**Background**

Parents who bathe a baby on the floor or in a full-size bathtub kneel and bend with a wet child in their hands. A maker of nursery goods wants a baby bath on a folding stand, for use from birth to about 12 months by one standing adult in an ordinary bathroom. It is a mid-priced product, so cost matters, but not ahead of safety. The maker moulds plastics and forms light metal. The plan is 30,000 a year.

**Goals**

- Rim 850 to 1,050 mm above the floor.
- Opening at least 700 x 370 mm, and at least 200 mm deep.
- Support for a reclining newborn and for a child who sits, with fill marks at 10 and 20 litres.
- Soap, sponge and a bottle within reach of one hand.
- Set up and folded by one adult without tools; the stand folds to 100 mm thick or less.
- Empties within four minutes, into a bucket or a push-on hose of 25 mm bore.

**Constraints**

- Floor space in use: at most 1,100 x 750 mm.
- Bath and stand together: at most 6.5 kg.
- Carries an 11 kg child and 20 litres of water at 37 °C, and 1.5 times that load without yielding.
- A carer may lean on either end of the rim with 200 N, whether the bath is empty, filled, or drained with the child still in it. It must neither tip nor come off the stand.
- Stays upright on a 10 degree slope in any direction.
- No loose piece may fit a small-parts cylinder of 31.7 mm, and the bath may have no open hole of 7 to 12 mm.
- Wet, soapy surroundings.
- The budget allows one large mould, with one cavity and no moving sides. Assembly is by hand.

---

**What the stand has to hold**

The child weighs 108 N, the water 196 N and the tub about 24 N, so the stand carries about 330 N. The harder case is the carer's 200 N on one end of the rim. It tries to tip the stand, to lever the tub off it, and to overload the legs at that end. I size for both, and assume a wet floor that gives the feet no grip.

**Which way the legs cross**

Four fixed legs would be stiff, but can't fold to 100 mm. Two crossing frames can. They could cross along the tub or across it. Along it, the supports would stand about 800 mm apart, and each leg would bend under 82 N x 400 mm = 33 N·m. Across it, the rails are 471 mm apart, and the moment is 82 x 235 = 19 N·m. I cross them across the tub.

Each frame is an inverted U: a lengthwise rail and two legs. The pivots are 540 mm up and the legs lean 32.5 degrees, which puts the rail axes at 909 mm and the rim at 942 mm. The inner frame nests between the outer legs with an 18 mm gap, which holds the pivot spacers and the braces.

Straight legs would stand only about 346 mm from the middle. A hand on the round tip, at 488 mm, would then tip the empty bath: 200 x 142 mm = 28 N·m, against 57 N x 346 mm = 20 N·m. So I kink the lower legs outward, to 460 mm on the outer frame and 436 mm on the inner. The tipping moment falls to 200 x 40 mm = 8 N·m, against 25 N·m.

**Tube**

With the lean, a foot at that end takes 82 + 100 = 182 N. At the pivot this gives 43 N·m across the tub and, from the inner leg's 109 mm kink, 20 N·m along it: 47 N·m together. Tube of 20 x 1.2 mm has a section modulus of 314 mm³, so the stress is about 150 MPa, and about 180 beside the 6.3 mm pivot hole. Tube of 16 x 1.2 mm would reach 246 MPa, past the 235 MPa yield of S235 steel. I take 20 mm, CNC bent at 60 mm radius in the top corners and 150 mm at the kinks, pierced and powder coated. The kinks lie below the brace holes, so every rivet hole is in straight tube.

**Keeping the X open**

Load flattens the X, so something must tie the legs. A strap would do that, but wouldn't stop the stand from closing when someone lifts it. I use a two-link steel brace at each end, pinned 160 mm along the legs below the pivot. Each pulls 165 N x (235 + 317) mm / 135 mm / 2 = 340 N. Half that distance below the pivot would double the pull.

The knee is pressed down until a folded tab on one link lands on the edge of the other, 4 degrees past straight and 3 mm below the line of the pins. Tension draws the knee toward that line and resists folding. A wave washer adds friction for the unloaded stand. A separate latch would be surer, but it adds pieces and a second action at each end. I leave it out, because the tub, once on, ties the rails together.

The links are stamped from 2 mm strip and zinc plated. Plastic stand-offs centre them in the gap: 6.2 + 2 + 1.6 + 2 + 6.2 = 18 mm.

**A tub that can't be levered off**

A sheet-formed tub would need its seats, bosses and spigot added by hand. Injection moulding in PP makes them in one shot, and the volume pays for the tool. The wall is 2.8 mm. From the sprue under the floor the plastic runs about 520 mm along and 230 mm up, some 270 wall thicknesses, so the grade must flow easily. The fill marks and the label's seat are engraved only 0.2 mm deep, so they strip off the mould. All other features face up or down, so it needs no moving sides.

The rails lie in the channel under the rim, in notched cross ribs. Two T-shaped ribs outside the inner frame's bends stop the tub from sliding lengthwise. A lean on the round end turns the tub about its last ribs, 190 mm inboard of a palm that presses 36 mm in from the tip. That is 38 N·m, against 6 N·m from the empty tub's weight, so the tub must be held down. Turn-latches would do it, but could be forgotten. Six acetal clips under the rim snap on as the tub is pressed home. Four of them are at the deck end, in pairs near the ends of the straight rails. A single clip on each rail there would have to hold about 30 N, and 36 N with a child in the drained tub, which is all that I expect of a soapy one.

**Two children, one basin**

The newborn lies on a back rest of about 30 degrees at the deck end. The older child sits at the round end between arm rests. One hump in the floor, 52 mm high, keeps either from sliding. The stand's legs pass under both ends of the tub. The basin therefore narrows to about 200 mm at the seat, and the back rest rises over the legs at the other end. The deck holds a soap dish, a sponge tray and a bottle well.

From the deck end, the floor falls 0.3 degrees to a 21 mm drain. With 120 mm of water above it, that passes about 0.3 litres a second at first, and 20 litres take about two minutes. The soft plug lies flush in a well, so the child doesn't sit on a lump. A 25.4 mm spigot takes the hose.

**Bought parts and assembly**

Rivets, washers and tapping screws are standard. The rivets are semi-tubular, so that setting them doesn't crush the tube.

The inner frame goes between the outer legs with the spacers, and the pivot rivets are set. Each brace is riveted at its knee, then to both legs over the stand-offs. A steel washer goes into each foot, and the foot onto its leg. The clips are screwed under the rim, the tub is snapped on, and the plug is pressed in.

**Check against the brief**

- Rim height: met, 942 mm.
- Opening: met, 786 x 420 mm, 229 mm deep at the drain.
- Child support and storage: provided; comfort is to be tested. Soap, sponge and bottle sit about 400 mm from the tub's middle, within one hand's reach.
- Fill marks: 48 mm apart, the upper one 117 mm under the rim; the volumes are to be tested by filling.
- Set-up without tools: no tools are needed, but whether one adult can pull the tub off its six clips while holding the light stand down is to be tried; if not, the clips need a release. The knees have no latch, so before the tub is on, only friction and the stand's own weight hold them; should the stand close when lifted, they must get one.
- Folded thickness: met, 61 mm across the feet, which meet and stop the fold.
- Emptying: about two minutes by the sum above; to be tested. The hollow pads in the floor keep about 0.1 litres, which must be tipped or wiped out.
- Floor space: met, 966 x 669 mm.
- Mass: about 5.8 kg, estimated as 2.4 for the tub and 3.4 for the stand; to be weighed.
- 1.5 times the load: the legs reach about 120 MPa beside the pivot holes and the brace rivets about 170, or about 150 and 210 with the child toward one end, against 235. The pivot rivets would reach 220 to 270 if the spacers gave them no support across the gap, so they and the tub's ribs are to be tested, with the water at 37 °C.
- Lean, tipping: met, 8 against 25 N·m.
- Lean, strength: the tubes pass, at about 180 MPa beside the pivot holes, or about 200 if the child also sits at that end. With the child there and no floor grip at all, a brace at that end could pull about 820 N and bend its leg rivets to about 280 MPa, and its pivot rivet to about 350 without support from the spacers, so this needs a load test. The pivot and brace rivets are therefore of a steel that yields at 400 MPa or more, which also covers the 270 above; harder rivets may crush the tube as they are set, so that must be tried.
- Lean, tub staying on: met by the sum here, which rests on estimated clip forces. I estimate that a clip holds 50 N dry, but only 36 N when soapy. The worst case is a child in the drained tub, where about 38 N·m is left for the clips at the deck end. Single clips, 545 and 502 mm from the last ribs, would each have to hold 38 / 1.05 = 36 N, which leaves no margin. With a second clip 53 mm inboard of each, a rail must hold 38 / 0.99 = 38 N, against 2 x 36 = 72 N when soapy. Both forces are to be tested. Pulling that end off dry may take 4 x 50 = 200 N, so one adult must try it.
- Slope: met. With the centre of mass about 790 mm up and the feet 317 mm out, it tips sideways at about 22 degrees. Lengthwise it takes more than 15, even with the child at one end of the drained tub.
- Small parts and holes: met. The plug is 36 x 54 mm, and the tub's only open hole is the 21 mm drain. The outer frame has an unused one of 5 mm.
- Wet surroundings: not shown. The frames are coated, the links zinc plated and the screws stainless, but the rivets and the feet's steel washers have no finish specified and water can enter the outer frame by its unused hole. The rivets and these washers need plating, and the hole must be closed.
- Cost: not costed; the mould, the pieces and the hand assembly must be priced before release.

Two more weak spots. A 150 N press on a knee puts the small stop tab near its yield, so it must be made wider than its present 10 mm. And off the stand nothing holds the tub up under the deck, so about 35 N on the deck's edge tips it when it is empty. It is meant for use on the stand, but this stays open: it needs a foot further out, or the maker must say whether a warning will do.

Someone will still bathe a newborn on the floor. I put the newborn's weight about 160 mm beyond the low pads, where 40 N x 160 mm = 6 N·m would tip the unfilled tub, against about 1 N·m from its own weight. So two moulded feet stand under the back rest, level with the pads and about 210 mm beyond them. They are crossed ribs about 75 mm high. At the root they are nearly as thick as the wall, so the first mouldings must show whether the back rest sinks there.

design.py (build123d, millimetres) builds the pieces and their assembly, and ends with product, the parts list, where each made piece names the folder of its shop programs. Its other words: bodies: what moves as one, the first standing still; joins: how the copies of a body hold; joints: a tree, each at 0 in the pose drawn; holds_by: the pair that keeps a setting, or hand, or load; stops: copies that meet at the end of a range; loops: pins that close a linkage; followers: pushed along until they touch; order: each copy with the way it comes from, and how far; show: about six seconds of the product at work; comes_out: pulls right out; limbs: a latch, tab or flap that bends as part of its piece; carries: the load of its use; yearly: how many are made in a year; spec: the ratings, loads, sizes and flows of such a product.

FILE: design.py
"""Baby bath: a moulded tub on a folding X-frame stand."""
from math import acos, asin, copysign, cos, degrees, hypot, radians, sin, sqrt, tan

from build123d import *


# Frames
TUBE_D, TUBE_WALL = 20, 1.2
BEND_RADII = (150, 60, 60, 150)  # the kinks of the legs and the corners of the rail
PIVOT_Z, LEAN = 540, 32.5  # the open legs lean so far from upright
RAIL_UP, BRACE_DOWN = 438, 160  # along the legs from the pivot
LEG_GAP = 18
OUTER_X = 365
INNER_X = OUTER_X - TUBE_D - LEG_GAP
MID_X = (OUTER_X + INNER_X) / 2
OUTER = dict(leg_x=OUTER_X, kink=215, foot_x=460)
INNER = dict(leg_x=INNER_X, kink=245, foot_x=436)
FOOT_Y = 317
RIVET_D, PLAY = 6, 0.3
SPARE_HOLE, SPARE_UP = 5, 203

# Six clips, screwed under the rim, snap round the rails and hold the tub down; the deck end has two on each rail
NEAR_CLIPS_X = (-220, 230, 283)
FAR_CLIPS_X = (-220, 187, 240)
JAW_W, CLIP_T, CLIP_PLAY = 22, 3.8, 0.1
CLIP_W = 50  # of the springy back, inside the rim
JAW_OPEN = 3.4  # degrees that each jaw gives as the rail passes
CLIP_BACK, CLIP_BEND, WRAP, LIP_R, LIP_TURN = 17.5, 9, 25, 3, 55  # centre line: height of the back, its bends, each jaw's wrap under the rail, its lip
SCREW_D, SCREW_L, SCREW_HEAD_D, SCREW_HEAD_H, SCREW_HOLE, PILOT_D, BOSS_D = 3.5, 13, 6.7, 2.9, 3.9, 2.7, 8  # tapping screw ST3.5

# Feet, spacers and braces
BALL_D, COLLAR_D, COLLAR_TOP = 35, 25, 23
SOCKET_END, SOCKET_TIGHT, SOCKET_LEAD, GRIP_RIBS, GRIP_H, GRIP_L = 4, 0.4, 0.8, 6, 0.3, 22
FOOT_WASHER_BORE, FOOT_WASHER_T, FOOT_CORE_D, FOOT_CORE_DEEP = 10.5, 2, 11.5, 4.5  # M10 washer under the tube's end
SPACER_D, SPACER_H, SPACER_WALL, SPACER_RIB = 44, 17, 2.5, 1.6
STANDOFF_D = 14
LINK_W, LINK_T, EYE_D = 13, 2, 17
PAST = 2  # each link stops so many degrees past straight
TAB_FROM, TAB_TO, TAB_R, TAB_LIP, NOSE_Y, CORNER_R = 11, 21, 2, 3, 3.8, 1.3  # the stop at the knee
WASHER_D, WASHER_BORE, NYLON_T, WAVE_T, WAVE_GAP = 12, 6.4, 1.6, 0.5, 0.7  # M6 washers at the knee
STANDOFF_H = (LEG_GAP - 2 * LINK_T - NYLON_T) / 2
BRACE_Y = BRACE_DOWN * sin(radians(LEAN))
BRACE_Z = PIVOT_Z - BRACE_DOWN * cos(radians(LEAN))
LINK_L = BRACE_Y / cos(radians(PAST))
KNEE_Z = BRACE_Z - BRACE_Y * tan(radians(PAST))
TAB_Y = LINK_W / 2 / cos(radians(2 * PAST)) + TAB_TO * tan(radians(2 * PAST)) + TAB_R - sqrt(TAB_R**2 - (TAB_R - NYLON_T) ** 2)
PIVOT_GRIP = 2 * TUBE_D + LEG_GAP + PLAY
BRACE_GRIP = TUBE_D + STANDOFF_H + LINK_T + PLAY
KNEE_GRIP = 2 * LINK_T + NYLON_T + WAVE_GAP
RAIL_Y = RAIL_UP * sin(radians(LEAN))
RAIL_Z = PIVOT_Z + RAIL_UP * cos(radians(LEAN))
BOSS_Z = RAIL_Z + CLIP_BACK + CLIP_T / 2
CLIPS = [(x, -RAIL_Y) for x in NEAR_CLIPS_X] + [(x, RAIL_Y) for x in FAR_CLIPS_X]
# The stand opens a little further as the knees pass straight, and folds until its feet meet
OVER = 2 * (degrees(asin(LINK_L / BRACE_DOWN)) - LEAN)
FOOT_REACH = hypot(FOOT_Y, PIVOT_Z - BALL_D / 2)
FOLDED_Y = sqrt(BALL_D**2 - (OUTER["foot_x"] - INNER["foot_x"]) ** 2) / 2
FOLD = 2 * degrees(asin(FOOT_Y / FOOT_REACH) - asin(FOLDED_Y / FOOT_REACH))
KNEE_FOLD = 2 * (PAST + degrees(acos(BRACE_DOWN * sin(radians(LEAN - FOLD / 2)) / LINK_L)))

# Tub, with its heights above the ground
WALL = 2.8
RIM_Z, SKIRT_Z, LEDGE_Z, FLOOR_Z, SOLE_Z = 942, 912, 916, 713, 696
# Outlines from above: half width, then for each end its tip's x, the radius there, and the radius that leads into the side
RIM = (254.5, (-488, 420, 204), (454, 600, 60))
BOWL = (210, (-424, 165, 280), (362, 260, 170))
SEAT = (100, (-362, 84, 160), (100, 84, 160))  # between the arm rests of the round end, at the floor
RIM_R, OPENING_R, SKIRT_DRAFT, DRAFT, FLOOR_R = 18, 9, 3, 6, 26
FALL = 0.3  # of the floor toward the drain
SEAT_DRAFT, ARM_X, ARM_CORNER_R, ARM_R, ARM_ROOT_R = 15, -126, 66, 16, 22
# Outlines as corners (x, y or z, radius)
ARM_SIDE = [(-560, 900, 0), (-185, 852, 45), (-90, 735, 0), (-90, 600, 0), (-560, 600, 0)]
LEDGE, LEDGE_R = [(-429, 55, 50), (-446, 100, 45), (-400, 175, 110), (-315, 211, 130), (-150, 200, 20)], 10  # half of the soap ledge
CREASE = [(-100, 720), (270, 930), (270, 720)]  # slants up each side wall
CREASE_Z, CREASE_DRAFT, CREASE_R = 765, 2, 14  # it fades into the wall at this height
# Back rest, from the floor up into the end wall: the crest of an arm support (x, y, z), its half width, and the middle of the back (x, z)
BACK_REST = [
    ((74, 112, 660), 13, (60, 660)),
    ((94, 112, 715), 13, (90, 695)),
    ((110, 113, 792), 13, (118, 712)),
    ((142, 114, 833), 14, (150, 731)),
    ((202, 116, 816), 14, (205, 761)),
    ((266, 120, 806), 14, (265, 793)),
    ((304, 129, 816), 22, (322, 820)),
    ((320, 148, 850), 28, (350, 850)),
    ((340, 165, 900), 32, (372, 900)),
]
FLANK, SUPPORT_BASE, ROOT_R = [(2.8, 0), (1.9, 0.75), (1, 1), (-1, 1)], 640, 10  # across a support, in half widths and shares of its height
HUMP_X, HUMP_D, HUMP_H, HUMP_DRAFT, HUMP_R = -5, 64, 52, 8, 22  # crotch hump
# Deck: each tray's outer edge, the land between it and the bowl, the y that it spans, its corner radius and its depth
TRAYS = [
    ((201, (0, 330, 75), (428, 330, 75)), 15, 0, 250, 13, 26),  # sponge tray
    ((205, (0, 520, 60), (432, 520, 60)), 28, -178, 0, 12, 30),  # tray that runs into the bottle well
]
BOTTLE, BOTTLE_DEEP = ((365, -178), 72, 68), 42  # bottle well: middle, length, width
DISH, DISH_AT, DISH_DEEP, DISH_R = (26, (-57, 16, 100), (57, 16, 100)), (403, -10), 20, 11  # oval soap dish
DISH_LIP_W, DISH_LIP_H, DISH_LAND = 5, 2.5, 9
TRAY_R, TRAY_LIP_R = 4, 3
SOAP_AT, SOAP_ANGLE, SOAP_PITCH, SOAP_W, SOAP_H = (-373, 143), 43, 7, 4.5, 3
SOAP_RIBS = (62, 56, 46, 30)  # lengths of the ribs on each corner ledge
BADGE_Z, BADGE_W, BADGE_H, ENGRAVE = 898, 76, 46, 0.2
LEVELS_Z, LEVEL_L, LEVEL_W = (777, 825), 50, 3  # fill lines on the round end: 10 litres for a newborn, 20 at most
PADS, PAD_TAPER, PAD_R = [(-298, 47, 36, 30), (-29, 147, 92, 22)], 30, 5  # low bumps under the floor: x, y, and the length and width of the sole
TUB_FEET, TUB_FOOT_W = [(230, -65), (230, 65)], 28  # crossed ribs under the back rest, level with the pads
DRAIN_X, DRAIN_D, SEAT_H = -205, 21, 4.5
WELL_L, WELL_W, WELL_Z, WELL_R = 72, 42, 709, 2  # the plug lies flush in this well
SPIGOT_D, SPIGOT_L, SPIGOT_BORE = 25.4, 9, 22.4  # takes a push-on hose of 25 mm (1 inch) bore
SPRUE_X, SPRUE_D, SPRUE_Z, DEGATE_D, DEGATE_POINT = -70, 5.5, 707.5, 6, 1.8  # the sprue is drilled back to a stub
RIB_T, RIB_L, RIB_GAP, NOTCH_R, RIBS_X = 1.3, 180, 0.5, 12, (-262, -90, 35, 150)  # ribs under the rim
STOP_X, STOP_Y, STOP_Z, STOP_W = INNER_X + 2, 219, 890, 20  # end stops
PLUG_D, PLUG_T, PLUG_WALL, PLUG_DEEP, PLUG_TIGHT, BEAD_H = 36, FLOOR_Z - WELL_Z, 2, 8.3, 0.5, 0.35  # drain plug
PLUG_CORE, PULL_L, PULL_W, PULL_T = 1.5, 36, 20, 2  # its hollow and its tongue


def frame_path(leg_x, kink, foot_x):
    """Corners of a frame's centre line from tube end to tube end, with the pivot axis along X and the legs along Z."""
    ball = Vector(foot_x, FOOT_Y, BALL_D / 2 - PIVOT_Z).rotate(Axis.X, -LEAN)
    knee = Vector(leg_x, 0, -kink)
    half = [Vector(leg_x, 0, RAIL_UP), knee, ball + (ball - knee).normalized() * SOCKET_END]
    return [Vector(-p.X, p.Y, p.Z) for p in half[::-1]] + half


def frame_holes(leg_x):
    """Middle and direction of each rivet hole through a frame."""
    return [(Vector(s * leg_x, 0, z), Vector(-s, 0, 0)) for s in (-1, 1) for z in (0, -BRACE_DOWN)]


def make_frame(sizes):
    corners = frame_path(**sizes)
    with BuildPart() as frame:
        with BuildLine() as path:
            FilletPolyline(*corners, radius=BEND_RADII)
        with BuildSketch(Plane(corners[0], z_dir=corners[1] - corners[0])):
            Circle(TUBE_D / 2)
            Circle(TUBE_D / 2 - TUBE_WALL, mode=Mode.SUBTRACT)
        sweep(path=path.wire())
        for at, way in frame_holes(sizes["leg_x"]):
            with Locations(Plane(at, z_dir=way)):
                Cylinder((RIVET_D + PLAY) / 2, 2 * TUBE_D, mode=Mode.SUBTRACT)
    return frame.part


def make_outer_frame():
    with BuildPart() as frame:
        add(make_frame(OUTER))
        with BuildSketch(Plane((OUTER_X, 0, SPARE_UP), z_dir=(-1, 0, 0))):
            Circle(SPARE_HOLE / 2)
        extrude(amount=TUBE_D, mode=Mode.SUBTRACT)
    return frame.part


def make_inner_frame():
    return make_frame(INNER)


def make_foot():
    """A ball with a collar. A steel washer lies on the socket's floor, so that the tube's edge can't cut through."""
    bore, floor = (TUBE_D - SOCKET_TIGHT) / 2, Plane.XY.offset(-SOCKET_END - FOOT_WASHER_T)
    with BuildPart() as foot:
        Sphere(BALL_D / 2)
        with BuildSketch():
            Circle(COLLAR_D / 2 + 0.4)
        extrude(amount=COLLAR_TOP, taper=1)
        fillet(foot.edges().sort_by(Axis.Z)[-1], 1)
        with BuildSketch(floor):
            Circle(bore)
        extrude(amount=BALL_D, mode=Mode.SUBTRACT)
        chamfer(foot.faces().sort_by(Axis.Z)[-1].inner_wires().edges(), SOCKET_LEAD)
        with BuildSketch(floor):
            Circle(FOOT_CORE_D / 2)
        extrude(amount=-FOOT_CORE_DEEP, taper=3, mode=Mode.SUBTRACT)
        with BuildSketch(floor):  # ribs that bite on the tube and fade toward the mouth
            with PolarLocations(bore - GRIP_H + 1, GRIP_RIBS, 30):
                Circle(1)
        extrude(amount=GRIP_L, taper=1)
    return foot.part


def saddle(height, grow=0.0):
    """The room for a tube that lies along Y at this height, open upward."""
    r = TUBE_D / 2 + grow
    with BuildPart() as room:
        with BuildSketch(Plane.XZ):
            with Locations((0, height - grow + r)):
                Circle(r)
        extrude(amount=SPACER_D, both=True)
    return room.part


def make_pivot_spacer():
    """Half a ball: the flat face turns on its mate, the saddle holds the leg."""
    r, seat = SPACER_D / 2, (LEG_GAP - PLAY) / 2
    with BuildPart() as core:
        with BuildSketch():
            Circle(r - SPACER_WALL)
            Circle(RIVET_D / 2 + SPACER_WALL + 0.5, mode=Mode.SUBTRACT)
        extrude(amount=SPACER_H - SPACER_WALL - 1, taper=2)
        Sphere(r - SPACER_WALL, mode=Mode.INTERSECT)
        add(saddle(seat, SPACER_WALL), mode=Mode.SUBTRACT)
        with BuildSketch(Plane.XY.offset(0.5)):
            Rectangle(SPACER_RIB, SPACER_D)
        extrude(amount=seat, taper=-1, mode=Mode.SUBTRACT)
    with BuildPart() as spacer:
        with Locations((0, 0, -0.5)):
            Sphere(r)
        Cylinder(SPACER_D, SPACER_H, align=(Align.CENTER, Align.CENTER, Align.MIN), mode=Mode.INTERSECT)
        add([saddle(seat), core.part], mode=Mode.SUBTRACT)
        with BuildSketch():
            Circle((RIVET_D + PLAY) / 2)
        extrude(amount=SPACER_H, taper=-0.75, mode=Mode.SUBTRACT)
    return spacer.part


def make_standoff():
    with BuildPart() as standoff:
        with BuildSketch():
            Circle(STANDOFF_D / 2)
        extrude(amount=STANDOFF_H + 1.5, taper=1)
        add(saddle(STANDOFF_H), mode=Mode.SUBTRACT)
        with BuildSketch():
            Circle((RIVET_D + PLAY) / 2)
        extrude(amount=STANDOFF_H + 1.5, taper=-0.75, mode=Mode.SUBTRACT)
    return standoff.part


def link_outline():
    """A link's plate: the knee's eye at the origin, the leg's eye toward -X."""
    with BuildSketch() as outline:
        with Locations((-LINK_L / 2, 0)):
            Rectangle(LINK_L, LINK_W)
        with Locations((0, 0), (-LINK_L, 0)):
            Circle(EYE_D / 2)
        fillet(outline.vertices().filter_by(lambda v: abs(abs(v.Y) - LINK_W / 2) < 0.01), 3)
    return outline.sketch


def stop_outline(top):
    """The same with a short nose beyond the knee, and the nose's tab up to top."""
    with BuildSketch() as outline:
        add(link_outline())
        add(rounded([(0, -LINK_W / 2, 0), (TAB_TO, -LINK_W / 2, EYE_D / 2), (TAB_TO, top, 0), (TAB_FROM, top, 0), (TAB_FROM, NOSE_Y, 0), (0, NOSE_Y, 0)]))
        fillet(outline.vertices().filter_by(lambda v: v.X > 1 and abs(v.Y - NOSE_Y) < 0.01), CORNER_R)
    return outline.sketch


def make_plain_link():
    with BuildPart() as link:
        extrude(link_outline(), LINK_T)
        with Locations((0, 0), (-LINK_L, 0)):
            Hole((RIVET_D + PLAY) / 2)
    return link.part


def make_right_stop_link():
    """A link whose nose carries a folded tab, which lands on the plain link's upper edge just past straight."""
    with BuildPart() as link:
        extrude(stop_outline(TAB_Y - TAB_R), LINK_T)
        with BuildSketch(Plane.YZ.offset(TAB_FROM)):
            with Locations((TAB_Y - TAB_R, LINK_T + TAB_R)):
                Circle(TAB_R + LINK_T)
                Circle(TAB_R, mode=Mode.SUBTRACT)
                Rectangle(LINK_W, LINK_W, align=(Align.MIN, Align.MAX), mode=Mode.INTERSECT)
            with Locations((TAB_Y, LINK_T + TAB_R)):
                Rectangle(LINK_T, TAB_LIP, align=Align.MIN)
        extrude(amount=TAB_TO - TAB_FROM)
        fillet(link.edges().group_by(Axis.Z)[-1].filter_by(Axis.Y), CORNER_R)
        with Locations((0, 0), (-LINK_L, 0)):
            Hole((RIVET_D + PLAY) / 2)
    return link.part


def make_left_stop_link():
    return mirror(make_right_stop_link(), Plane.XY.offset(LINK_T / 2))


def oblong(half, *ends):
    """Two straight sides, and two ends of three arcs each."""
    with BuildSketch() as plan:
        with BuildLine():
            joints = []
            for way, (tip, tip_r, side_r) in zip((-1, 1), ends):
                turn = asin((side_r - half) / (side_r - tip_r))
                x, y = tip - way * tip_r * (1 - cos(turn)), tip_r * sin(turn)
                joints.append(x - way * side_r * cos(turn))
                ThreePointArc((x, -y), (tip, 0), (x, y))
                for side in (-1, 1):
                    RadiusArc((x, side * y), (joints[-1], side * half), -way * side * side_r)
            for y in (-half, half):
                Line(*((x, y) for x in joints))
        make_face()
    return plan.sketch


def rounded(corners):
    with BuildSketch() as outline:
        Polygon(*[corner[:2] for corner in corners], align=None)
        for x, y, r in corners:
            if r:
                fillet(outline.vertices().sort_by_distance((x, y, 0))[0], r)
    return outline.sketch


def slot(at, length, width):
    with BuildSketch() as outline:
        with Locations(at):
            SlotOverall(length, width)
    return outline.sketch


def grown(outline, grow):
    with BuildSketch() as sketch:
        add(outline)
        if grow:
            offset(amount=grow)
    return sketch.sketch


def drafted(plan, level, low, high, angle):
    """A prism that has this plan at this level, and narrows upward by the angle."""
    with BuildPart() as prism:
        with BuildSketch(Plane.XY.offset(low)):
            add(plan)
        extrude(amount=high - low + 1, dir=(0, 0, 1))
        draft(prism.faces().filter_by(Plane.XY, reverse=True), Plane.XY.offset(level), angle)
        split(bisect_by=Plane.XY.offset(high), keep=Keep.BOTTOM)
    return prism.part


def pocket(plan, level, floor, angle, floor_r, grow, fall=0):
    """A drafted hollow with a rounded floor, grown all round."""
    with BuildPart() as hollow:
        add(drafted(grown(plan, grow / cos(radians(angle))), level, floor - 2 * WALL, max(level + 5, floor + 25), -angle))
        split(bisect_by=Plane((DRAIN_X, 0, floor - grow)).rotated((0, -fall, 0)))
        fillet(hollow.faces().sort_by(Axis.Z)[0].edges(), floor_r + grow)
    return hollow.part


def arm_rests(shrink):
    """A horseshoe round the seat, which gives the tub its waist."""
    with BuildSketch() as plan:
        with Locations((ARM_X, 0)):
            Rectangle(400, 600, align=(Align.MAX, Align.CENTER))
        add(oblong(*SEAT), mode=Mode.SUBTRACT)
        fillet(plan.vertices().group_by(Axis.X)[-1].sort_by(Axis.Y)[1:3], ARM_CORNER_R)
    with BuildPart() as arms:
        add(drafted(grown(plan.sketch, -shrink), FLOOR_Z, SOLE_Z, LEDGE_Z, SEAT_DRAFT))
        with BuildSketch(Plane.XZ):
            add(grown(rounded(ARM_SIDE), -shrink))
        extrude(amount=400, both=True, mode=Mode.INTERSECT)
        fillet(arms.edges(Select.NEW).filter_by(lambda e: e.center().X > BOWL[1][0] and abs(e.center().Y) < BOWL[0]), ARM_R - shrink)
    return arms.part


def smooth(points):
    """Four times as many points, with the corners rounded off."""
    points = [points[0] * 2 - points[1], *points, points[-1] * 2 - points[-2]]
    for _ in range(2):
        points = [p for p in points for _ in range(2)]
        for _ in range(3):
            points = [(a + b) / 2 for a, b in zip(points, points[1:])]
    return points[1:-1]


def back_rest(shrink):
    """The newborn's sloping back rest between its two arm supports."""
    rows = []
    for (x, y, z), w, (mid_x, mid_z) in BACK_REST:
        section = [(y + k * w, SUPPORT_BASE + (z - SUPPORT_BASE) * share) for k, share in FLANK] + [(y - 2.6 * w, mid_z + 3), (y / 4, mid_z)]
        half = [(mid_x + (x - mid_x) * min(v / y, 1) ** 2, v, h) for v, h in section]
        rows.append(smooth([*(Vector(u, -v, h) for u, v, h in half), *map(Vector, half[::-1])]))
    grid = [smooth(line) for line in zip(*rows)]
    way = lambda line, k: line[min(k + 1, len(line) - 1)] - line[max(k - 1, 0)]
    points = [[p - way(line, j).cross(way([other[j] for other in grid], i)).normalized() * shrink for j, p in enumerate(line)] for i, line in enumerate(grid)]
    return Solid.extrude(Face.make_surface_from_array_of_points(points, tol=0.1, min_deg=3), (0, 0, -300))


def creases(shrink):
    """A steeper panel in each side wall, whose upper edge is the slanting crease."""
    y = BOWL[0] - (RIM_Z - CREASE_Z) * tan(radians(DRAFT)) + shrink
    with BuildPart() as panels:
        with BuildSketch(Plane((0, y, CREASE_Z), x_dir=(1, 0, 0), z_dir=(0, -1, tan(radians(CREASE_DRAFT))))):
            with Locations((0, -CREASE_Z)):
                Polygon(*CREASE, align=None)
            if shrink:
                offset(amount=-shrink)
        extrude(amount=-30)
        fillet(panels.faces().sort_by(Axis.Y)[0].edges().filter_by(lambda e: e.center().Z > CREASE_Z and e.center().X < BOWL[0]), CREASE_R - shrink)
        mirror(about=Plane.XZ)
    return panels.part


def hump(shrink):
    with BuildPart() as knob:
        add(drafted(grown(slot((HUMP_X - DRAIN_X, 0), HUMP_D, HUMP_D), -shrink), 0, -10, HUMP_H - shrink, HUMP_DRAFT))
        fillet(knob.edges().sort_by(Axis.Z)[-1], HUMP_R - shrink)
    return Pos(DRAIN_X, 0, FLOOR_Z) * Rot(0, -FALL, 0) * knob.part


def basin(grow):
    """The bathing room, grown all round."""
    with BuildPart() as room:
        add(pocket(oblong(*BOWL), RIM_Z, FLOOR_Z, DRAFT, FLOOR_R, grow, FALL))
        for feature, root_r in ((back_rest, ROOT_R), (hump, ROOT_R), (arm_rests, ARM_ROOT_R)):
            add(feature(grow), mode=Mode.SUBTRACT)
            fillet(room.edges(Select.NEW), root_r + grow)
        add(pocket(rounded(LEDGE + [(x, -y, r) for x, y, r in LEDGE[::-1]]), RIM_Z, LEDGE_Z, DRAFT, LEDGE_R, grow))
        fillet(room.edges(Select.NEW).filter_by(lambda e: e.center().Z < RIM_Z), LEDGE_R - grow)
        add(creases(grow), mode=Mode.SUBTRACT)
    return room.part


def tub_block(shrink):
    """The rolled rim and the basin, as the top of a solid block."""
    with BuildPart() as block:
        add(drafted(grown(oblong(*RIM), -shrink), SKIRT_Z, SKIRT_Z, RIM_Z - shrink, SKIRT_DRAFT))
        fillet(block.edges().group_by(Axis.Z)[-1], RIM_R - shrink)
        with Locations((0, 0, SKIRT_Z)):
            Box(1100 + shrink, 600 + shrink, 250 + shrink, align=(Align.CENTER, Align.CENTER, Align.MAX))
        add(basin(shrink), mode=Mode.SUBTRACT)
        fillet(block.faces().filter_by(Plane.XY).sort_by(Axis.Z)[-1].inner_wires().edges(), OPENING_R - shrink)
    return block.part


def dish_plan():
    return Location(DISH_AT, 90) * oblong(*DISH)

def tray_plan(edge, land, low, high, corner_r):
    """A curved tray, which follows the bowl's end and the oval dish."""
    with BuildSketch() as plan:
        with Locations((BOWL[2][0], (low + high) / 2)):
            Rectangle(250, high - low)
        add(oblong(*edge), mode=Mode.INTERSECT)
        add([grown(oblong(*BOWL), land), grown(dish_plan(), DISH_LAND)], mode=Mode.SUBTRACT)
    return grown(grown(plan.faces().sort_by(SortBy.AREA)[-1], -corner_r), corner_r)


def trays(grow):
    return [pocket(tray_plan(*outline), RIM_Z, RIM_Z - depth, DRAFT, TRAY_R, grow) for *outline, depth in TRAYS]


def bottle_well(grow):
    return pocket(slot(*BOTTLE), RIM_Z, RIM_Z - BOTTLE_DEEP, DRAFT, TRAY_R, grow)


def dish(grow):
    return pocket(dish_plan(), RIM_Z, RIM_Z - DISH_DEEP, DRAFT, DISH_R, grow)


def dimples(grow):
    """The floor's four pads, hollow from inside, and the plug's well."""
    slots = [((x, side * y), length, width, SOLE_Z + WALL, PAD_R) for x, y, length, width in PADS for side in (-1, 1)]
    slots.append(((DRAIN_X - (WELL_L - WELL_W) / 2, 0), WELL_L, WELL_W, WELL_Z, WELL_R))
    return [pocket(slot(at, length, width), z, z, PAD_TAPER, r, grow) for at, length, width, z, r in slots]

def rail_ribs():
    """Cross ribs in the rim, notched for the rails, and a boss for each clip, with a rib on its outer side that keeps it from turning."""
    places = [(x, y) for x in RIBS_X for y in (-RAIL_Y, RAIL_Y)] + [(x + copysign(RIB_GAP + (CLIP_W + RIB_T) / 2, x), y) for x, y in CLIPS]
    with BuildPart() as ribs:
        with BuildSketch(Plane.XY.offset(SKIRT_Z)):
            with Locations(places):
                Rectangle(RIB_T, RIB_L)
        extrude(amount=RIM_Z - SKIRT_Z, taper=-0.6)
        with BuildSketch(Plane.XY.offset(BOSS_Z)):
            with Locations(CLIPS):
                Circle(BOSS_D / 2)
        extrude(amount=RIM_Z - BOSS_Z, taper=-0.6)
        with BuildSketch(Plane.YZ):
            with Locations([(y, RAIL_Z + TUBE_D / 2 - NOTCH_R) for y in (-RAIL_Y, RAIL_Y)]):
                Circle(NOTCH_R)
        extrude(amount=OUTER_X, both=True, mode=Mode.SUBTRACT)
        with BuildSketch(Plane.XY.offset(BOSS_Z)):
            with Locations(CLIPS):
                Circle(PILOT_D / 2)
        extrude(amount=RIM_Z - WALL - BOSS_Z - 0.5, taper=0.5, mode=Mode.SUBTRACT)
    return ribs.part


def end_stops():
    """Two T-ribs hang outside the inner frame's bends, so that the tub can't slide along the rails."""
    with BuildPart() as stops:
        with BuildSketch(Plane.XY.offset(STOP_Z)):
            with Locations((STOP_X, STOP_Y)):
                Rectangle(RIB_T, STOP_W, align=(Align.MIN, Align.CENTER))
                Rectangle(STOP_W, RIB_T, align=(Align.MIN, Align.CENTER))
        extrude(amount=RIM_Z - WALL / 2 - STOP_Z, taper=-0.5)
        mirror(about=Plane.YZ)
    return stops.part


def tub_feet():
    """Two feet of crossed ribs under the back rest, for a tub that stands on the floor. They run up into the basin's wall."""
    with BuildPart() as feet:
        with BuildSketch(Plane.XY.offset(SOLE_Z)):
            with Locations(TUB_FEET):
                Rectangle(TUB_FOOT_W, RIB_T)
                Rectangle(RIB_T, TUB_FOOT_W)
        extrude(amount=SKIRT_Z - SOLE_Z, taper=-0.5)
    return feet.part


def soap_ribs():
    with BuildPart() as ribs:
        for k, length in enumerate(SOAP_RIBS):
            with BuildSketch(Plane.XY.offset(LEDGE_Z - 5)):
                with Locations(Location(SOAP_AT, SOAP_ANGLE) * Pos(0, k * SOAP_PITCH)):
                    Rectangle(length, SOAP_W)
            extrude(amount=SOAP_H + 5, taper=8)
        fillet(ribs.edges().group_by(Axis.Z)[-1], 1)
        mirror(about=Plane.XZ)
    return ribs.part


def engraving():
    """The seat for the label on the deck's end wall, and the fill lines on the seat's."""
    with BuildPart() as badge:
        with BuildSketch(Plane.YZ.offset(INNER_X)):
            with Locations((0, BADGE_Z)):
                Ellipse(BADGE_W / 2, BADGE_H / 2)
        extrude(amount=100)
        add(drafted(grown(oblong(*BOWL), ENGRAVE), RIM_Z, FLOOR_Z, RIM_Z, -DRAFT), mode=Mode.INTERSECT)
    with BuildPart() as levels:
        with BuildSketch(Plane.YZ.offset(-INNER_X)):
            with Locations([(0, z) for z in LEVELS_Z]):
                SlotOverall(LEVEL_L, LEVEL_W)
        extrude(amount=-100)
        add(arm_rests(ENGRAVE), mode=Mode.SUBTRACT)
    return [badge.part, levels.part]


def make_tub():
    with BuildPart() as under:  # the room under the tub
        add(tub_block(WALL))
        add([*trays(WALL), bottle_well(WALL), dish(WALL), *dimples(WALL), rail_ribs(), end_stops(), tub_feet()], mode=Mode.SUBTRACT)
        for x, z, d in ((DRAIN_X, WELL_Z - WALL - SPIGOT_L, SPIGOT_D), (SPRUE_X, SPRUE_Z, SPRUE_D)):
            with BuildSketch(Plane.XY.offset(z)):
                with Locations((x, 0)):
                    Circle(d / 2)
            extrude(amount=20, taper=-1, mode=Mode.SUBTRACT)
    with BuildPart() as deck:
        add(trays(0))
        add(bottle_well(0))
        fillet(deck.edges(Select.NEW).filter_by(lambda e: e.center().Z < RIM_Z), TRAY_R)
    with BuildPart() as tub:
        add(tub_block(0))
        add(deck.part, mode=Mode.SUBTRACT)
        fillet(tub.edges(Select.NEW), TRAY_LIP_R)
        add(drafted(grown(dish_plan(), DISH_LIP_W), RIM_Z, RIM_Z, RIM_Z + DISH_LIP_H, DRAFT))
        add(dish(0), mode=Mode.SUBTRACT)
        fillet(tub.faces().sort_by(Axis.Z)[-1].edges(), 2)
        add(dimples(0), mode=Mode.SUBTRACT)
        fillet(tub.edges(Select.NEW), PAD_R)
        add(soap_ribs())
        add(engraving(), mode=Mode.SUBTRACT)
        add(under.part, mode=Mode.SUBTRACT)
        with Locations((SPRUE_X, 0, SPRUE_Z + DEGATE_POINT / 2)):
            Cone(DEGATE_D / 2, 0, DEGATE_POINT, mode=Mode.SUBTRACT)
        with Locations((DRAIN_X, 0, WELL_Z)):
            Hole(DRAIN_D / 2, SEAT_H)
        with BuildSketch(Plane.XY.offset(WELL_Z - SEAT_H)):
            with Locations((DRAIN_X, 0)):
                Circle(SPIGOT_BORE / 2)
        extrude(amount=-SPIGOT_L, taper=-0.6, mode=Mode.SUBTRACT)
    return tub.part


def make_plug():
    """A hollow bung with a flange, a flat tongue to lift it by, and a bead that snaps under the seat."""
    r = (DRAIN_D + PLUG_TIGHT) / 2
    with BuildPart() as plug:
        with BuildSketch(Plane.XZ):
            bead = [(r + BEAD_H, -SEAT_H - 1.5), (r + BEAD_H, -SEAT_H - 1), (r, -SEAT_H - 0.2)]
            bung = [(0, PLUG_CORE), (r - PLUG_WALL, PLUG_CORE), (r - PLUG_WALL + 0.15, -PLUG_DEEP), (r - 1, -PLUG_DEEP), *bead, (r, 0)]
            Polygon(*bung, (PLUG_D / 2, 0), (PLUG_D / 2, PLUG_T - PULL_T), (0, PLUG_T - PULL_T), align=None)
        revolve(axis=Axis.Z)
        with BuildSketch(Plane.XY.offset(PLUG_T - PULL_T)) as top:
            Circle(PLUG_D / 2)
            with Locations((-PULL_L / 2, 0)):
                SlotOverall(PULL_L, PULL_W)
            fillet(top.vertices().filter_by(lambda v: -PLUG_D / 2 < v.X < 0), 5)
        extrude(amount=PULL_T)
        fillet(plug.edges().group_by(Axis.Z)[-1], 1.2)
    return plug.part


def make_rail_clip():
    """A C round a rail along Z, with its back toward Y. Back and jaws spring open together; the lips lead the rail in."""
    r = TUBE_D / 2 + CLIP_PLAY + CLIP_T / 2
    with BuildPart() as clip:
        with BuildSketch():
            with BuildLine():
                FilletPolyline((0, CLIP_BACK), (r, CLIP_BACK), (r, 0), radius=CLIP_BEND)
                jaw = JernArc((r, 0), (0, -1), r, -WRAP)
                JernArc(jaw @ 1, jaw % 1, LIP_R, LIP_TURN)
                mirror(about=Plane.YZ)
                offset(amount=CLIP_T / 2)
            make_face()
        extrude(amount=CLIP_W / 2, taper=0.5)
        with BuildSketch(Plane.YZ):  # below the tub's skirt the jaws are narrower than the back
            Polygon((-TUBE_D, JAW_W / 2), (SKIRT_Z - RAIL_Z, JAW_W / 2), (CLIP_BACK - CLIP_BEND, CLIP_W / 2), (-TUBE_D, CLIP_W / 2), align=None)
        extrude(amount=TUBE_D, both=True, mode=Mode.SUBTRACT)
        mirror(about=Plane.XY)
        with Locations(Plane.XZ.offset(-CLIP_BACK)):
            Cylinder(SCREW_HOLE / 2, 2 * CLIP_T, mode=Mode.SUBTRACT)
    return clip.part


def make_clip_screw():
    """Pan-head tapping screw."""
    with BuildPart() as screw:
        with BuildSketch(Plane.XZ) as section:
            point = [(SCREW_D / 2, 0.8 * SCREW_D - SCREW_L), (0.1 * SCREW_D, -SCREW_L), (0, -SCREW_L)]
            Polygon((0, SCREW_HEAD_H), (SCREW_HEAD_D / 2, SCREW_HEAD_H), (SCREW_HEAD_D / 2, 0), (SCREW_D / 2, 0), *point, align=None)
            fillet(section.vertices().group_by(Axis.Y)[-1].sort_by(Axis.X)[-1], 1.5)
        revolve(axis=Axis.Z)
    return screw.part


def make_rivet(grip):
    """Round-head rivet, as set."""
    with BuildPart() as rivet:
        with BuildSketch(Plane.XZ):
            with BuildLine():
                r, h = 0.875 * RIVET_D, 0.6 * RIVET_D
                Polyline((r, 0), (RIVET_D / 2, 0), (RIVET_D / 2, -grip), (r, -grip))
                TangentArc((0, h), (r, 0), tangent=(1, 0))
                TangentArc((0, -grip - h), (r, -grip), tangent=(1, 0))
                Line((0, h), (0, -grip - h))
            make_face()
        revolve(axis=Axis.Z)
    return rivet.part


def make_ring(outside, bore, height):
    """A washer."""
    with BuildPart() as ring:
        with BuildSketch():
            Circle(outside / 2)
            Circle(bore / 2, mode=Mode.SUBTRACT)
        extrude(amount=height)
    return ring.part


def across(x, y, z, way, lean=0):
    """A place on a lengthwise axis: Z points along way * X, and Y along a leg of that lean."""
    return Pos(x, y, z) * Rot(lean, 0, 0) * Plane((0, 0, 0), x_dir=(0, way, 0), z_dir=(way, 0, 0)).location


def foot_places(place, sizes):
    p = frame_path(**sizes)
    return [place * Plane(end, z_dir=knee - end).location * Pos(0, 0, SOCKET_END) for end, knee in ((p[0], p[1]), (p[-1], p[-2]))]


OUTER_PLACE = Pos(0, 0, PIVOT_Z) * Rot(LEAN, 0, 0)
INNER_PLACE = Pos(0, 0, PIVOT_Z) * Rot(-LEAN, 0, 0) * Rot(0, 0, 180)
FOOT_PLACES = foot_places(OUTER_PLACE, OUTER) + foot_places(INNER_PLACE, INNER)

if __name__ == "__main__":
    foot, spacer, standoff, plain_link = make_foot(), make_pivot_spacer(), make_standoff(), make_plain_link()
    pivot_rivet, brace_rivet, knee_rivet = make_rivet(PIVOT_GRIP), make_rivet(BRACE_GRIP), make_rivet(KNEE_GRIP)
    nylon_washer, wave_washer = make_ring(WASHER_D, WASHER_BORE, NYLON_T), make_ring(WASHER_D, WASHER_BORE, WAVE_T)
    foot_washer, rail_clip, clip_screw = make_ring(TUBE_D, FOOT_WASHER_BORE, FOOT_WASHER_T), make_rail_clip(), make_clip_screw()
    face = NYLON_T / 2 + LINK_T  # from the middle of the gap to a link's outer face
    assembly = Compound(children=[
        OUTER_PLACE * make_outer_frame(),  # Outer frame-1
        INNER_PLACE * make_inner_frame(),  # Inner frame-1
        *[place * foot for place in FOOT_PLACES],  # Foot
        *[place * Pos(0, 0, -SOCKET_END - FOOT_WASHER_T) * foot_washer for place in FOOT_PLACES],  # Foot washer
        *[across(s * (MID_X + k * PLAY / 2), 0, PIVOT_Z, s * k, k * LEAN) * spacer for k in (1, -1) for s in (-1, 1)],  # Pivot spacer
        *[across(s * (MID_X + PIVOT_GRIP / 2), 0, PIVOT_Z, s) * pivot_rivet for s in (-1, 1)],  # Pivot rivet
        *[across(s * (MID_X + k * face), k * BRACE_Y, BRACE_Z, s * k, k * LEAN) * standoff for k in (1, -1) for s in (-1, 1)],  # Stand-off
        *[across(s * (MID_X + k * (LEG_GAP / 2 + TUBE_D)), k * BRACE_Y, BRACE_Z, s * k) * brace_rivet for k in (1, -1) for s in (-1, 1)],  # Brace rivet
        across(-MID_X - NYLON_T / 2, 0, KNEE_Z, -1, PAST) * make_left_stop_link(),  # Left stop link-1
        across(MID_X + face, 0, KNEE_Z, -1, PAST) * make_right_stop_link(),  # Right stop link-1
        *[across(x, 0, KNEE_Z, 1, -PAST) * plain_link for x in (NYLON_T / 2 - MID_X, MID_X - face)],  # Plain link
        *[across(s * (MID_X - NYLON_T / 2), 0, KNEE_Z, s) * nylon_washer for s in (-1, 1)],  # Knee washer
        *[across(s * (MID_X - face), 0, KNEE_Z, -s) * wave_washer for s in (-1, 1)],  # Wave washer
        *[across(s * (MID_X + face), 0, KNEE_Z, s) * knee_rivet for s in (-1, 1)],  # Knee rivet
        *[across(x, y, RAIL_Z, 1) * rail_clip for x, y in CLIPS],  # Rail clip
        *[Pos(x, y, BOSS_Z - CLIP_T) * Rot(180, 0, 0) * clip_screw for x, y in CLIPS],  # Clip screw
        Location() * make_tub(),  # Tub-1
        Pos(DRAIN_X, 0, WELL_Z) * make_plug(),  # Plug-1
    ])


def put(copies, way, travel):
    return {"put": copies.split(", "), "from": list(way), "travel": travel}


def brace_steps(n, side, s):
    """One brace is riveted at its knee, then to both legs."""
    stop = f"{side.title()} stop link-1"
    knee = [{"put": [stop]}, *(put(f"{name}-{n}", (-s, 0, 0), 20) for name in ("Knee washer", "Plain link", "Wave washer")), put(f"Knee rivet-{n}", (s, 0, 0), 20)]
    return [
        put(f"Stand-off-{n}", (-s, 0, 0), 20), put(f"Stand-off-{n + 2}", (s, 0, 0), 20),
        {"group": f"{side} brace", "steps": knee}, put(f"@{side} brace", (0, 0, -1), 40),
        put(f"Brace rivet-{n}", (s, 0, 0), 40), put(f"Brace rivet-{n + 2}", (-s, 0, 0), 40),
    ]


def foot_steps(n, up):
    """The washer is pushed into the foot, and the foot onto its leg."""
    return [{"group": f"foot {n}", "steps": [{"put": [f"Foot-{n}"]}, put(f"Foot washer-{n}", up, 35)]}, put(f"@foot {n}", -up, 50)]


SIDES = (("left", -1), ("right", 1))
GREY, TUBE = "#8f9092 plastic", "#c4c5c7 paint"
X, UP = [1, 0, 0], [0, 0, 1]
TUB_LIFT, PLUG_LIFT = 300, 260
FOLDING = {"after": {"tub": TUB_LIFT}, "lifted": True}
JAWS = [(f"clip {n} jaw {k}", n, x, y, s) for n, (x, y) in enumerate(CLIPS, 1) for k, s in ((1, -1), (2, 1))]
FRAME = {1: "Outer frame-1", 2: "Outer frame-1", 3: "Inner frame-1", 4: "Inner frame-1"}  # that each foot sits on
product = {
    "name": "Baby bath on a folding stand",
    "yearly": 30000,
    "pieces": {
        "Tub": {"folder": "tub", "material": "PP", "finish": "#f6f6f6 plastic"},
        "Plug": {"folder": "plug", "material": "TPE", "finish": "#f6f6f6 plastic"},
        "Outer frame": {"folder": "outer_frame", "material": "mild steel S235", "finish": TUBE},
        "Inner frame": {"folder": "inner_frame", "material": "mild steel S235", "finish": TUBE},
        "Foot": {"folder": "foot", "material": "TPE", "finish": GREY},
        "Pivot spacer": {"folder": "pivot_spacer", "material": "PP", "finish": "#b0b1b3 plastic"},
        "Stand-off": {"folder": "standoff", "material": "PP", "finish": "#b0b1b3 plastic"},
        "Left stop link": {"folder": "left_stop_link", "material": "mild steel S235", "finish": "zinc steel"},
        "Right stop link": {"folder": "right_stop_link", "material": "mild steel S235", "finish": "zinc steel"},
        "Plain link": {"folder": "plain_link", "material": "mild steel S235", "finish": "zinc steel"},
        "Rail clip": {"folder": "rail_clip", "material": "acetal (POM)", "finish": GREY},
        "Pivot rivet": {"bought": f"RIVET {RIVET_D}x{PIVOT_GRIP:g}"},  # semi-tubular, so that setting doesn't crush the tube; of steel that yields at 400 MPa or more; drawn solid
        "Brace rivet": {"bought": f"RIVET {RIVET_D}x{BRACE_GRIP:g}"},  # semi-tubular too, and of the same steel
        "Knee rivet": {"bought": f"RIVET {RIVET_D}x{KNEE_GRIP:g}"},  # semi-tubular too, and set to a height
        "Knee washer": {"bought": "NYLON M6"},
        "Wave washer": {"bought": "DIN137 M6", "finish": "stainless steel"},  # 1.6 high when free, squeezed to the gap; drawn flat
        "Foot washer": {"bought": "ISO7089 M10"},
        "Clip screw": {"bought": f"TAPPING {SCREW_D}x{SCREW_L}", "finish": "stainless steel"},
    },
    "bodies": {
        "outer frame": ["Outer frame-1"],
        "inner frame": ["Inner frame-1", *(f"{name}-{n}" for name in ("Foot", "Foot washer", "Pivot spacer", "Stand-off", "Brace rivet") for n in (3, 4))],
        **{f"{side} stop link": [f"{side.title()} stop link-1", f"Knee rivet-{n}", f"Knee washer-{n}", f"Wave washer-{n}"] for n, (side, _) in enumerate(SIDES, 1)},
        **{f"{side} plain link": [f"Plain link-{n}"] for n, (side, _) in enumerate(SIDES, 1)},
        "tub": ["Tub-1", *(f"{name}-{n}" for name in ("Rail clip", "Clip screw") for n in range(1, len(CLIPS) + 1))],
        "plug": ["Plug-1"],
    },
    "joins": [[f"Foot-{n}", frame, "press"] for n, frame in FRAME.items()],
    "joints": [
        {"name": "tub", "type": "slide", "on": "outer frame", "moves": "tub", "at": [0, 0, RIM_Z], "axis": UP, "range": [0, TUB_LIFT],
         "comes_out": True, "holds_by": ["clip 1 jaw 1", "Outer frame-1"]},  # it is clipped to both rails
        {"name": "plug", "type": "slide", "on": "tub", "moves": "plug", "at": [DRAIN_X, 0, WELL_Z], "axis": UP, "range": [0, PLUG_LIFT], "comes_out": True, "holds_by": ["Plug-1", "Tub-1"]},
        {"name": "fold", "type": "hinge", "on": "outer frame", "moves": "inner frame", "at": [0, 0, PIVOT_Z], "axis": X, "range": [-OVER, FOLD], **FOLDING},
        *({"name": f"{side} brace", "type": "hinge", "on": "outer frame", "moves": f"{side} stop link", "at": [s * MID_X, BRACE_Y, BRACE_Z], "axis": X,
           "range": [(FOLD - KNEE_FOLD) / 2, 0], **FOLDING} for side, s in SIDES),
        *({"name": f"{side} knee", "type": "hinge", "on": f"{side} stop link", "moves": f"{side} plain link", "at": [s * MID_X, 0, KNEE_Z], "axis": X, "range": [0, KNEE_FOLD],
           **FOLDING, "holds_by": [f"Wave washer-{n}", f"Plain link-{n}"]} for n, (side, s) in enumerate(SIDES, 1)),
    ],
    "loops": [{"between": [f"{side} plain link", "inner frame"], "at": [s * MID_X, -BRACE_Y, BRACE_Z], "axis": X} for side, s in SIDES],
    "limbs": [
        *({"name": name, "of": f"Rail clip-{n}", "box": [[min(s * BOSS_D / 2, s * TUBE_D), -TUBE_D, -CLIP_W], [max(s * BOSS_D / 2, s * TUBE_D), TUBE_D, CLIP_W]],
           "at": [x, y + s * BOSS_D / 2, RAIL_Z + CLIP_BACK], "axis": [s, 0, 0], "range": [0, JAW_OPEN]} for name, n, x, y, s in JAWS),
    ],
    "followers": [{"joint": name, "between": [name, "Outer frame-1" if y < 0 else "Inner frame-1"], "toward": -1} for name, _, _, y, _ in JAWS],
    "stops": [
        *({"joint": f"{side} knee", "at": 0, "between": [f"{side.title()} stop link-1", f"Plain link-{n}"]} for n, (side, _) in enumerate(SIDES, 1)),
        {"joint": "fold", "at": FOLD, "between": ["Foot-1", "Foot-4"]},
    ],
    "order": [
        {"put": ["Outer frame-1"]},
        put("Pivot spacer-1", X, 30), put("Pivot spacer-2", (-1, 0, 0), 30),
        {"group": "inner", "steps": [{"put": ["Inner frame-1"]}, put("Pivot spacer-4", X, 30), put("Pivot spacer-3", (-1, 0, 0), 30)]},
        put("@inner", (0, -sin(radians(LEAN)), -cos(radians(LEAN))), 600),
        put("Pivot rivet-1", (-1, 0, 0), 70), put("Pivot rivet-2", X, 70),
        *(step for n, (side, s) in enumerate(SIDES, 1) for step in brace_steps(n, side, s)),
        *(step for n, place in enumerate(FOOT_PLACES, 1) for step in foot_steps(n, Plane(place).z_dir)),
        {"group": "tub", "steps": [{"put": ["Tub-1"]}, *(put(", ".join(f"{name}-{n}" for n in range(1, len(CLIPS) + 1)), (0, 0, -1), 50) for name in ("Rail clip", "Clip screw"))]},
        put("@tub", UP, TUB_LIFT),
        put("Plug-1", UP, 260),
    ],
    "show": [
        {"move": {"plug": PLUG_LIFT}, "seconds": 0.7},
        {"move": {"tub": TUB_LIFT}, "seconds": 1},
        {"move": {"left knee": KNEE_FOLD}, "seconds": 1.4},
        {"move": {"left knee": 0}, "seconds": 1.4},
        {"move": {"tub": 0}, "seconds": 1},
        {"move": {"plug": 0}, "seconds": 0.7},
    ],
    "carries": [{"on": ["Tub-1"], "newtons": 310}],  # a child of 11 kg and 20 litres of water; with the tub, 330 N on the stand
    "spec": {
        "size": [960, None, 930],
        "loads": [  # a carer leans on the round end, and presses each knee home
            {"on": "Tub-1", "newtons": 200, "way": [0, 0, -1], "at": [RIM[1][0] + 2 * RIM_R, 0, RIM_Z]},
            *({"on": f"{side.title()} stop link-1", "newtons": 150, "way": [0, 0, -1], "at": [s * (MID_X + (NYLON_T + LINK_T) / 2), 0, KNEE_Z + EYE_D / 2]} for side, s in SIDES),
        ],
        "flows": [{"of": "water", "bar": 0.02, "in": [DRAIN_X + 25, 0, FLOOR_Z + 15], "out": [DRAIN_X, 0, WELL_Z - SPIGOT_L], "open": {"plug": PLUG_LIFT}, "shut": {"plug": 0}, "bore": 20}],
    },
}
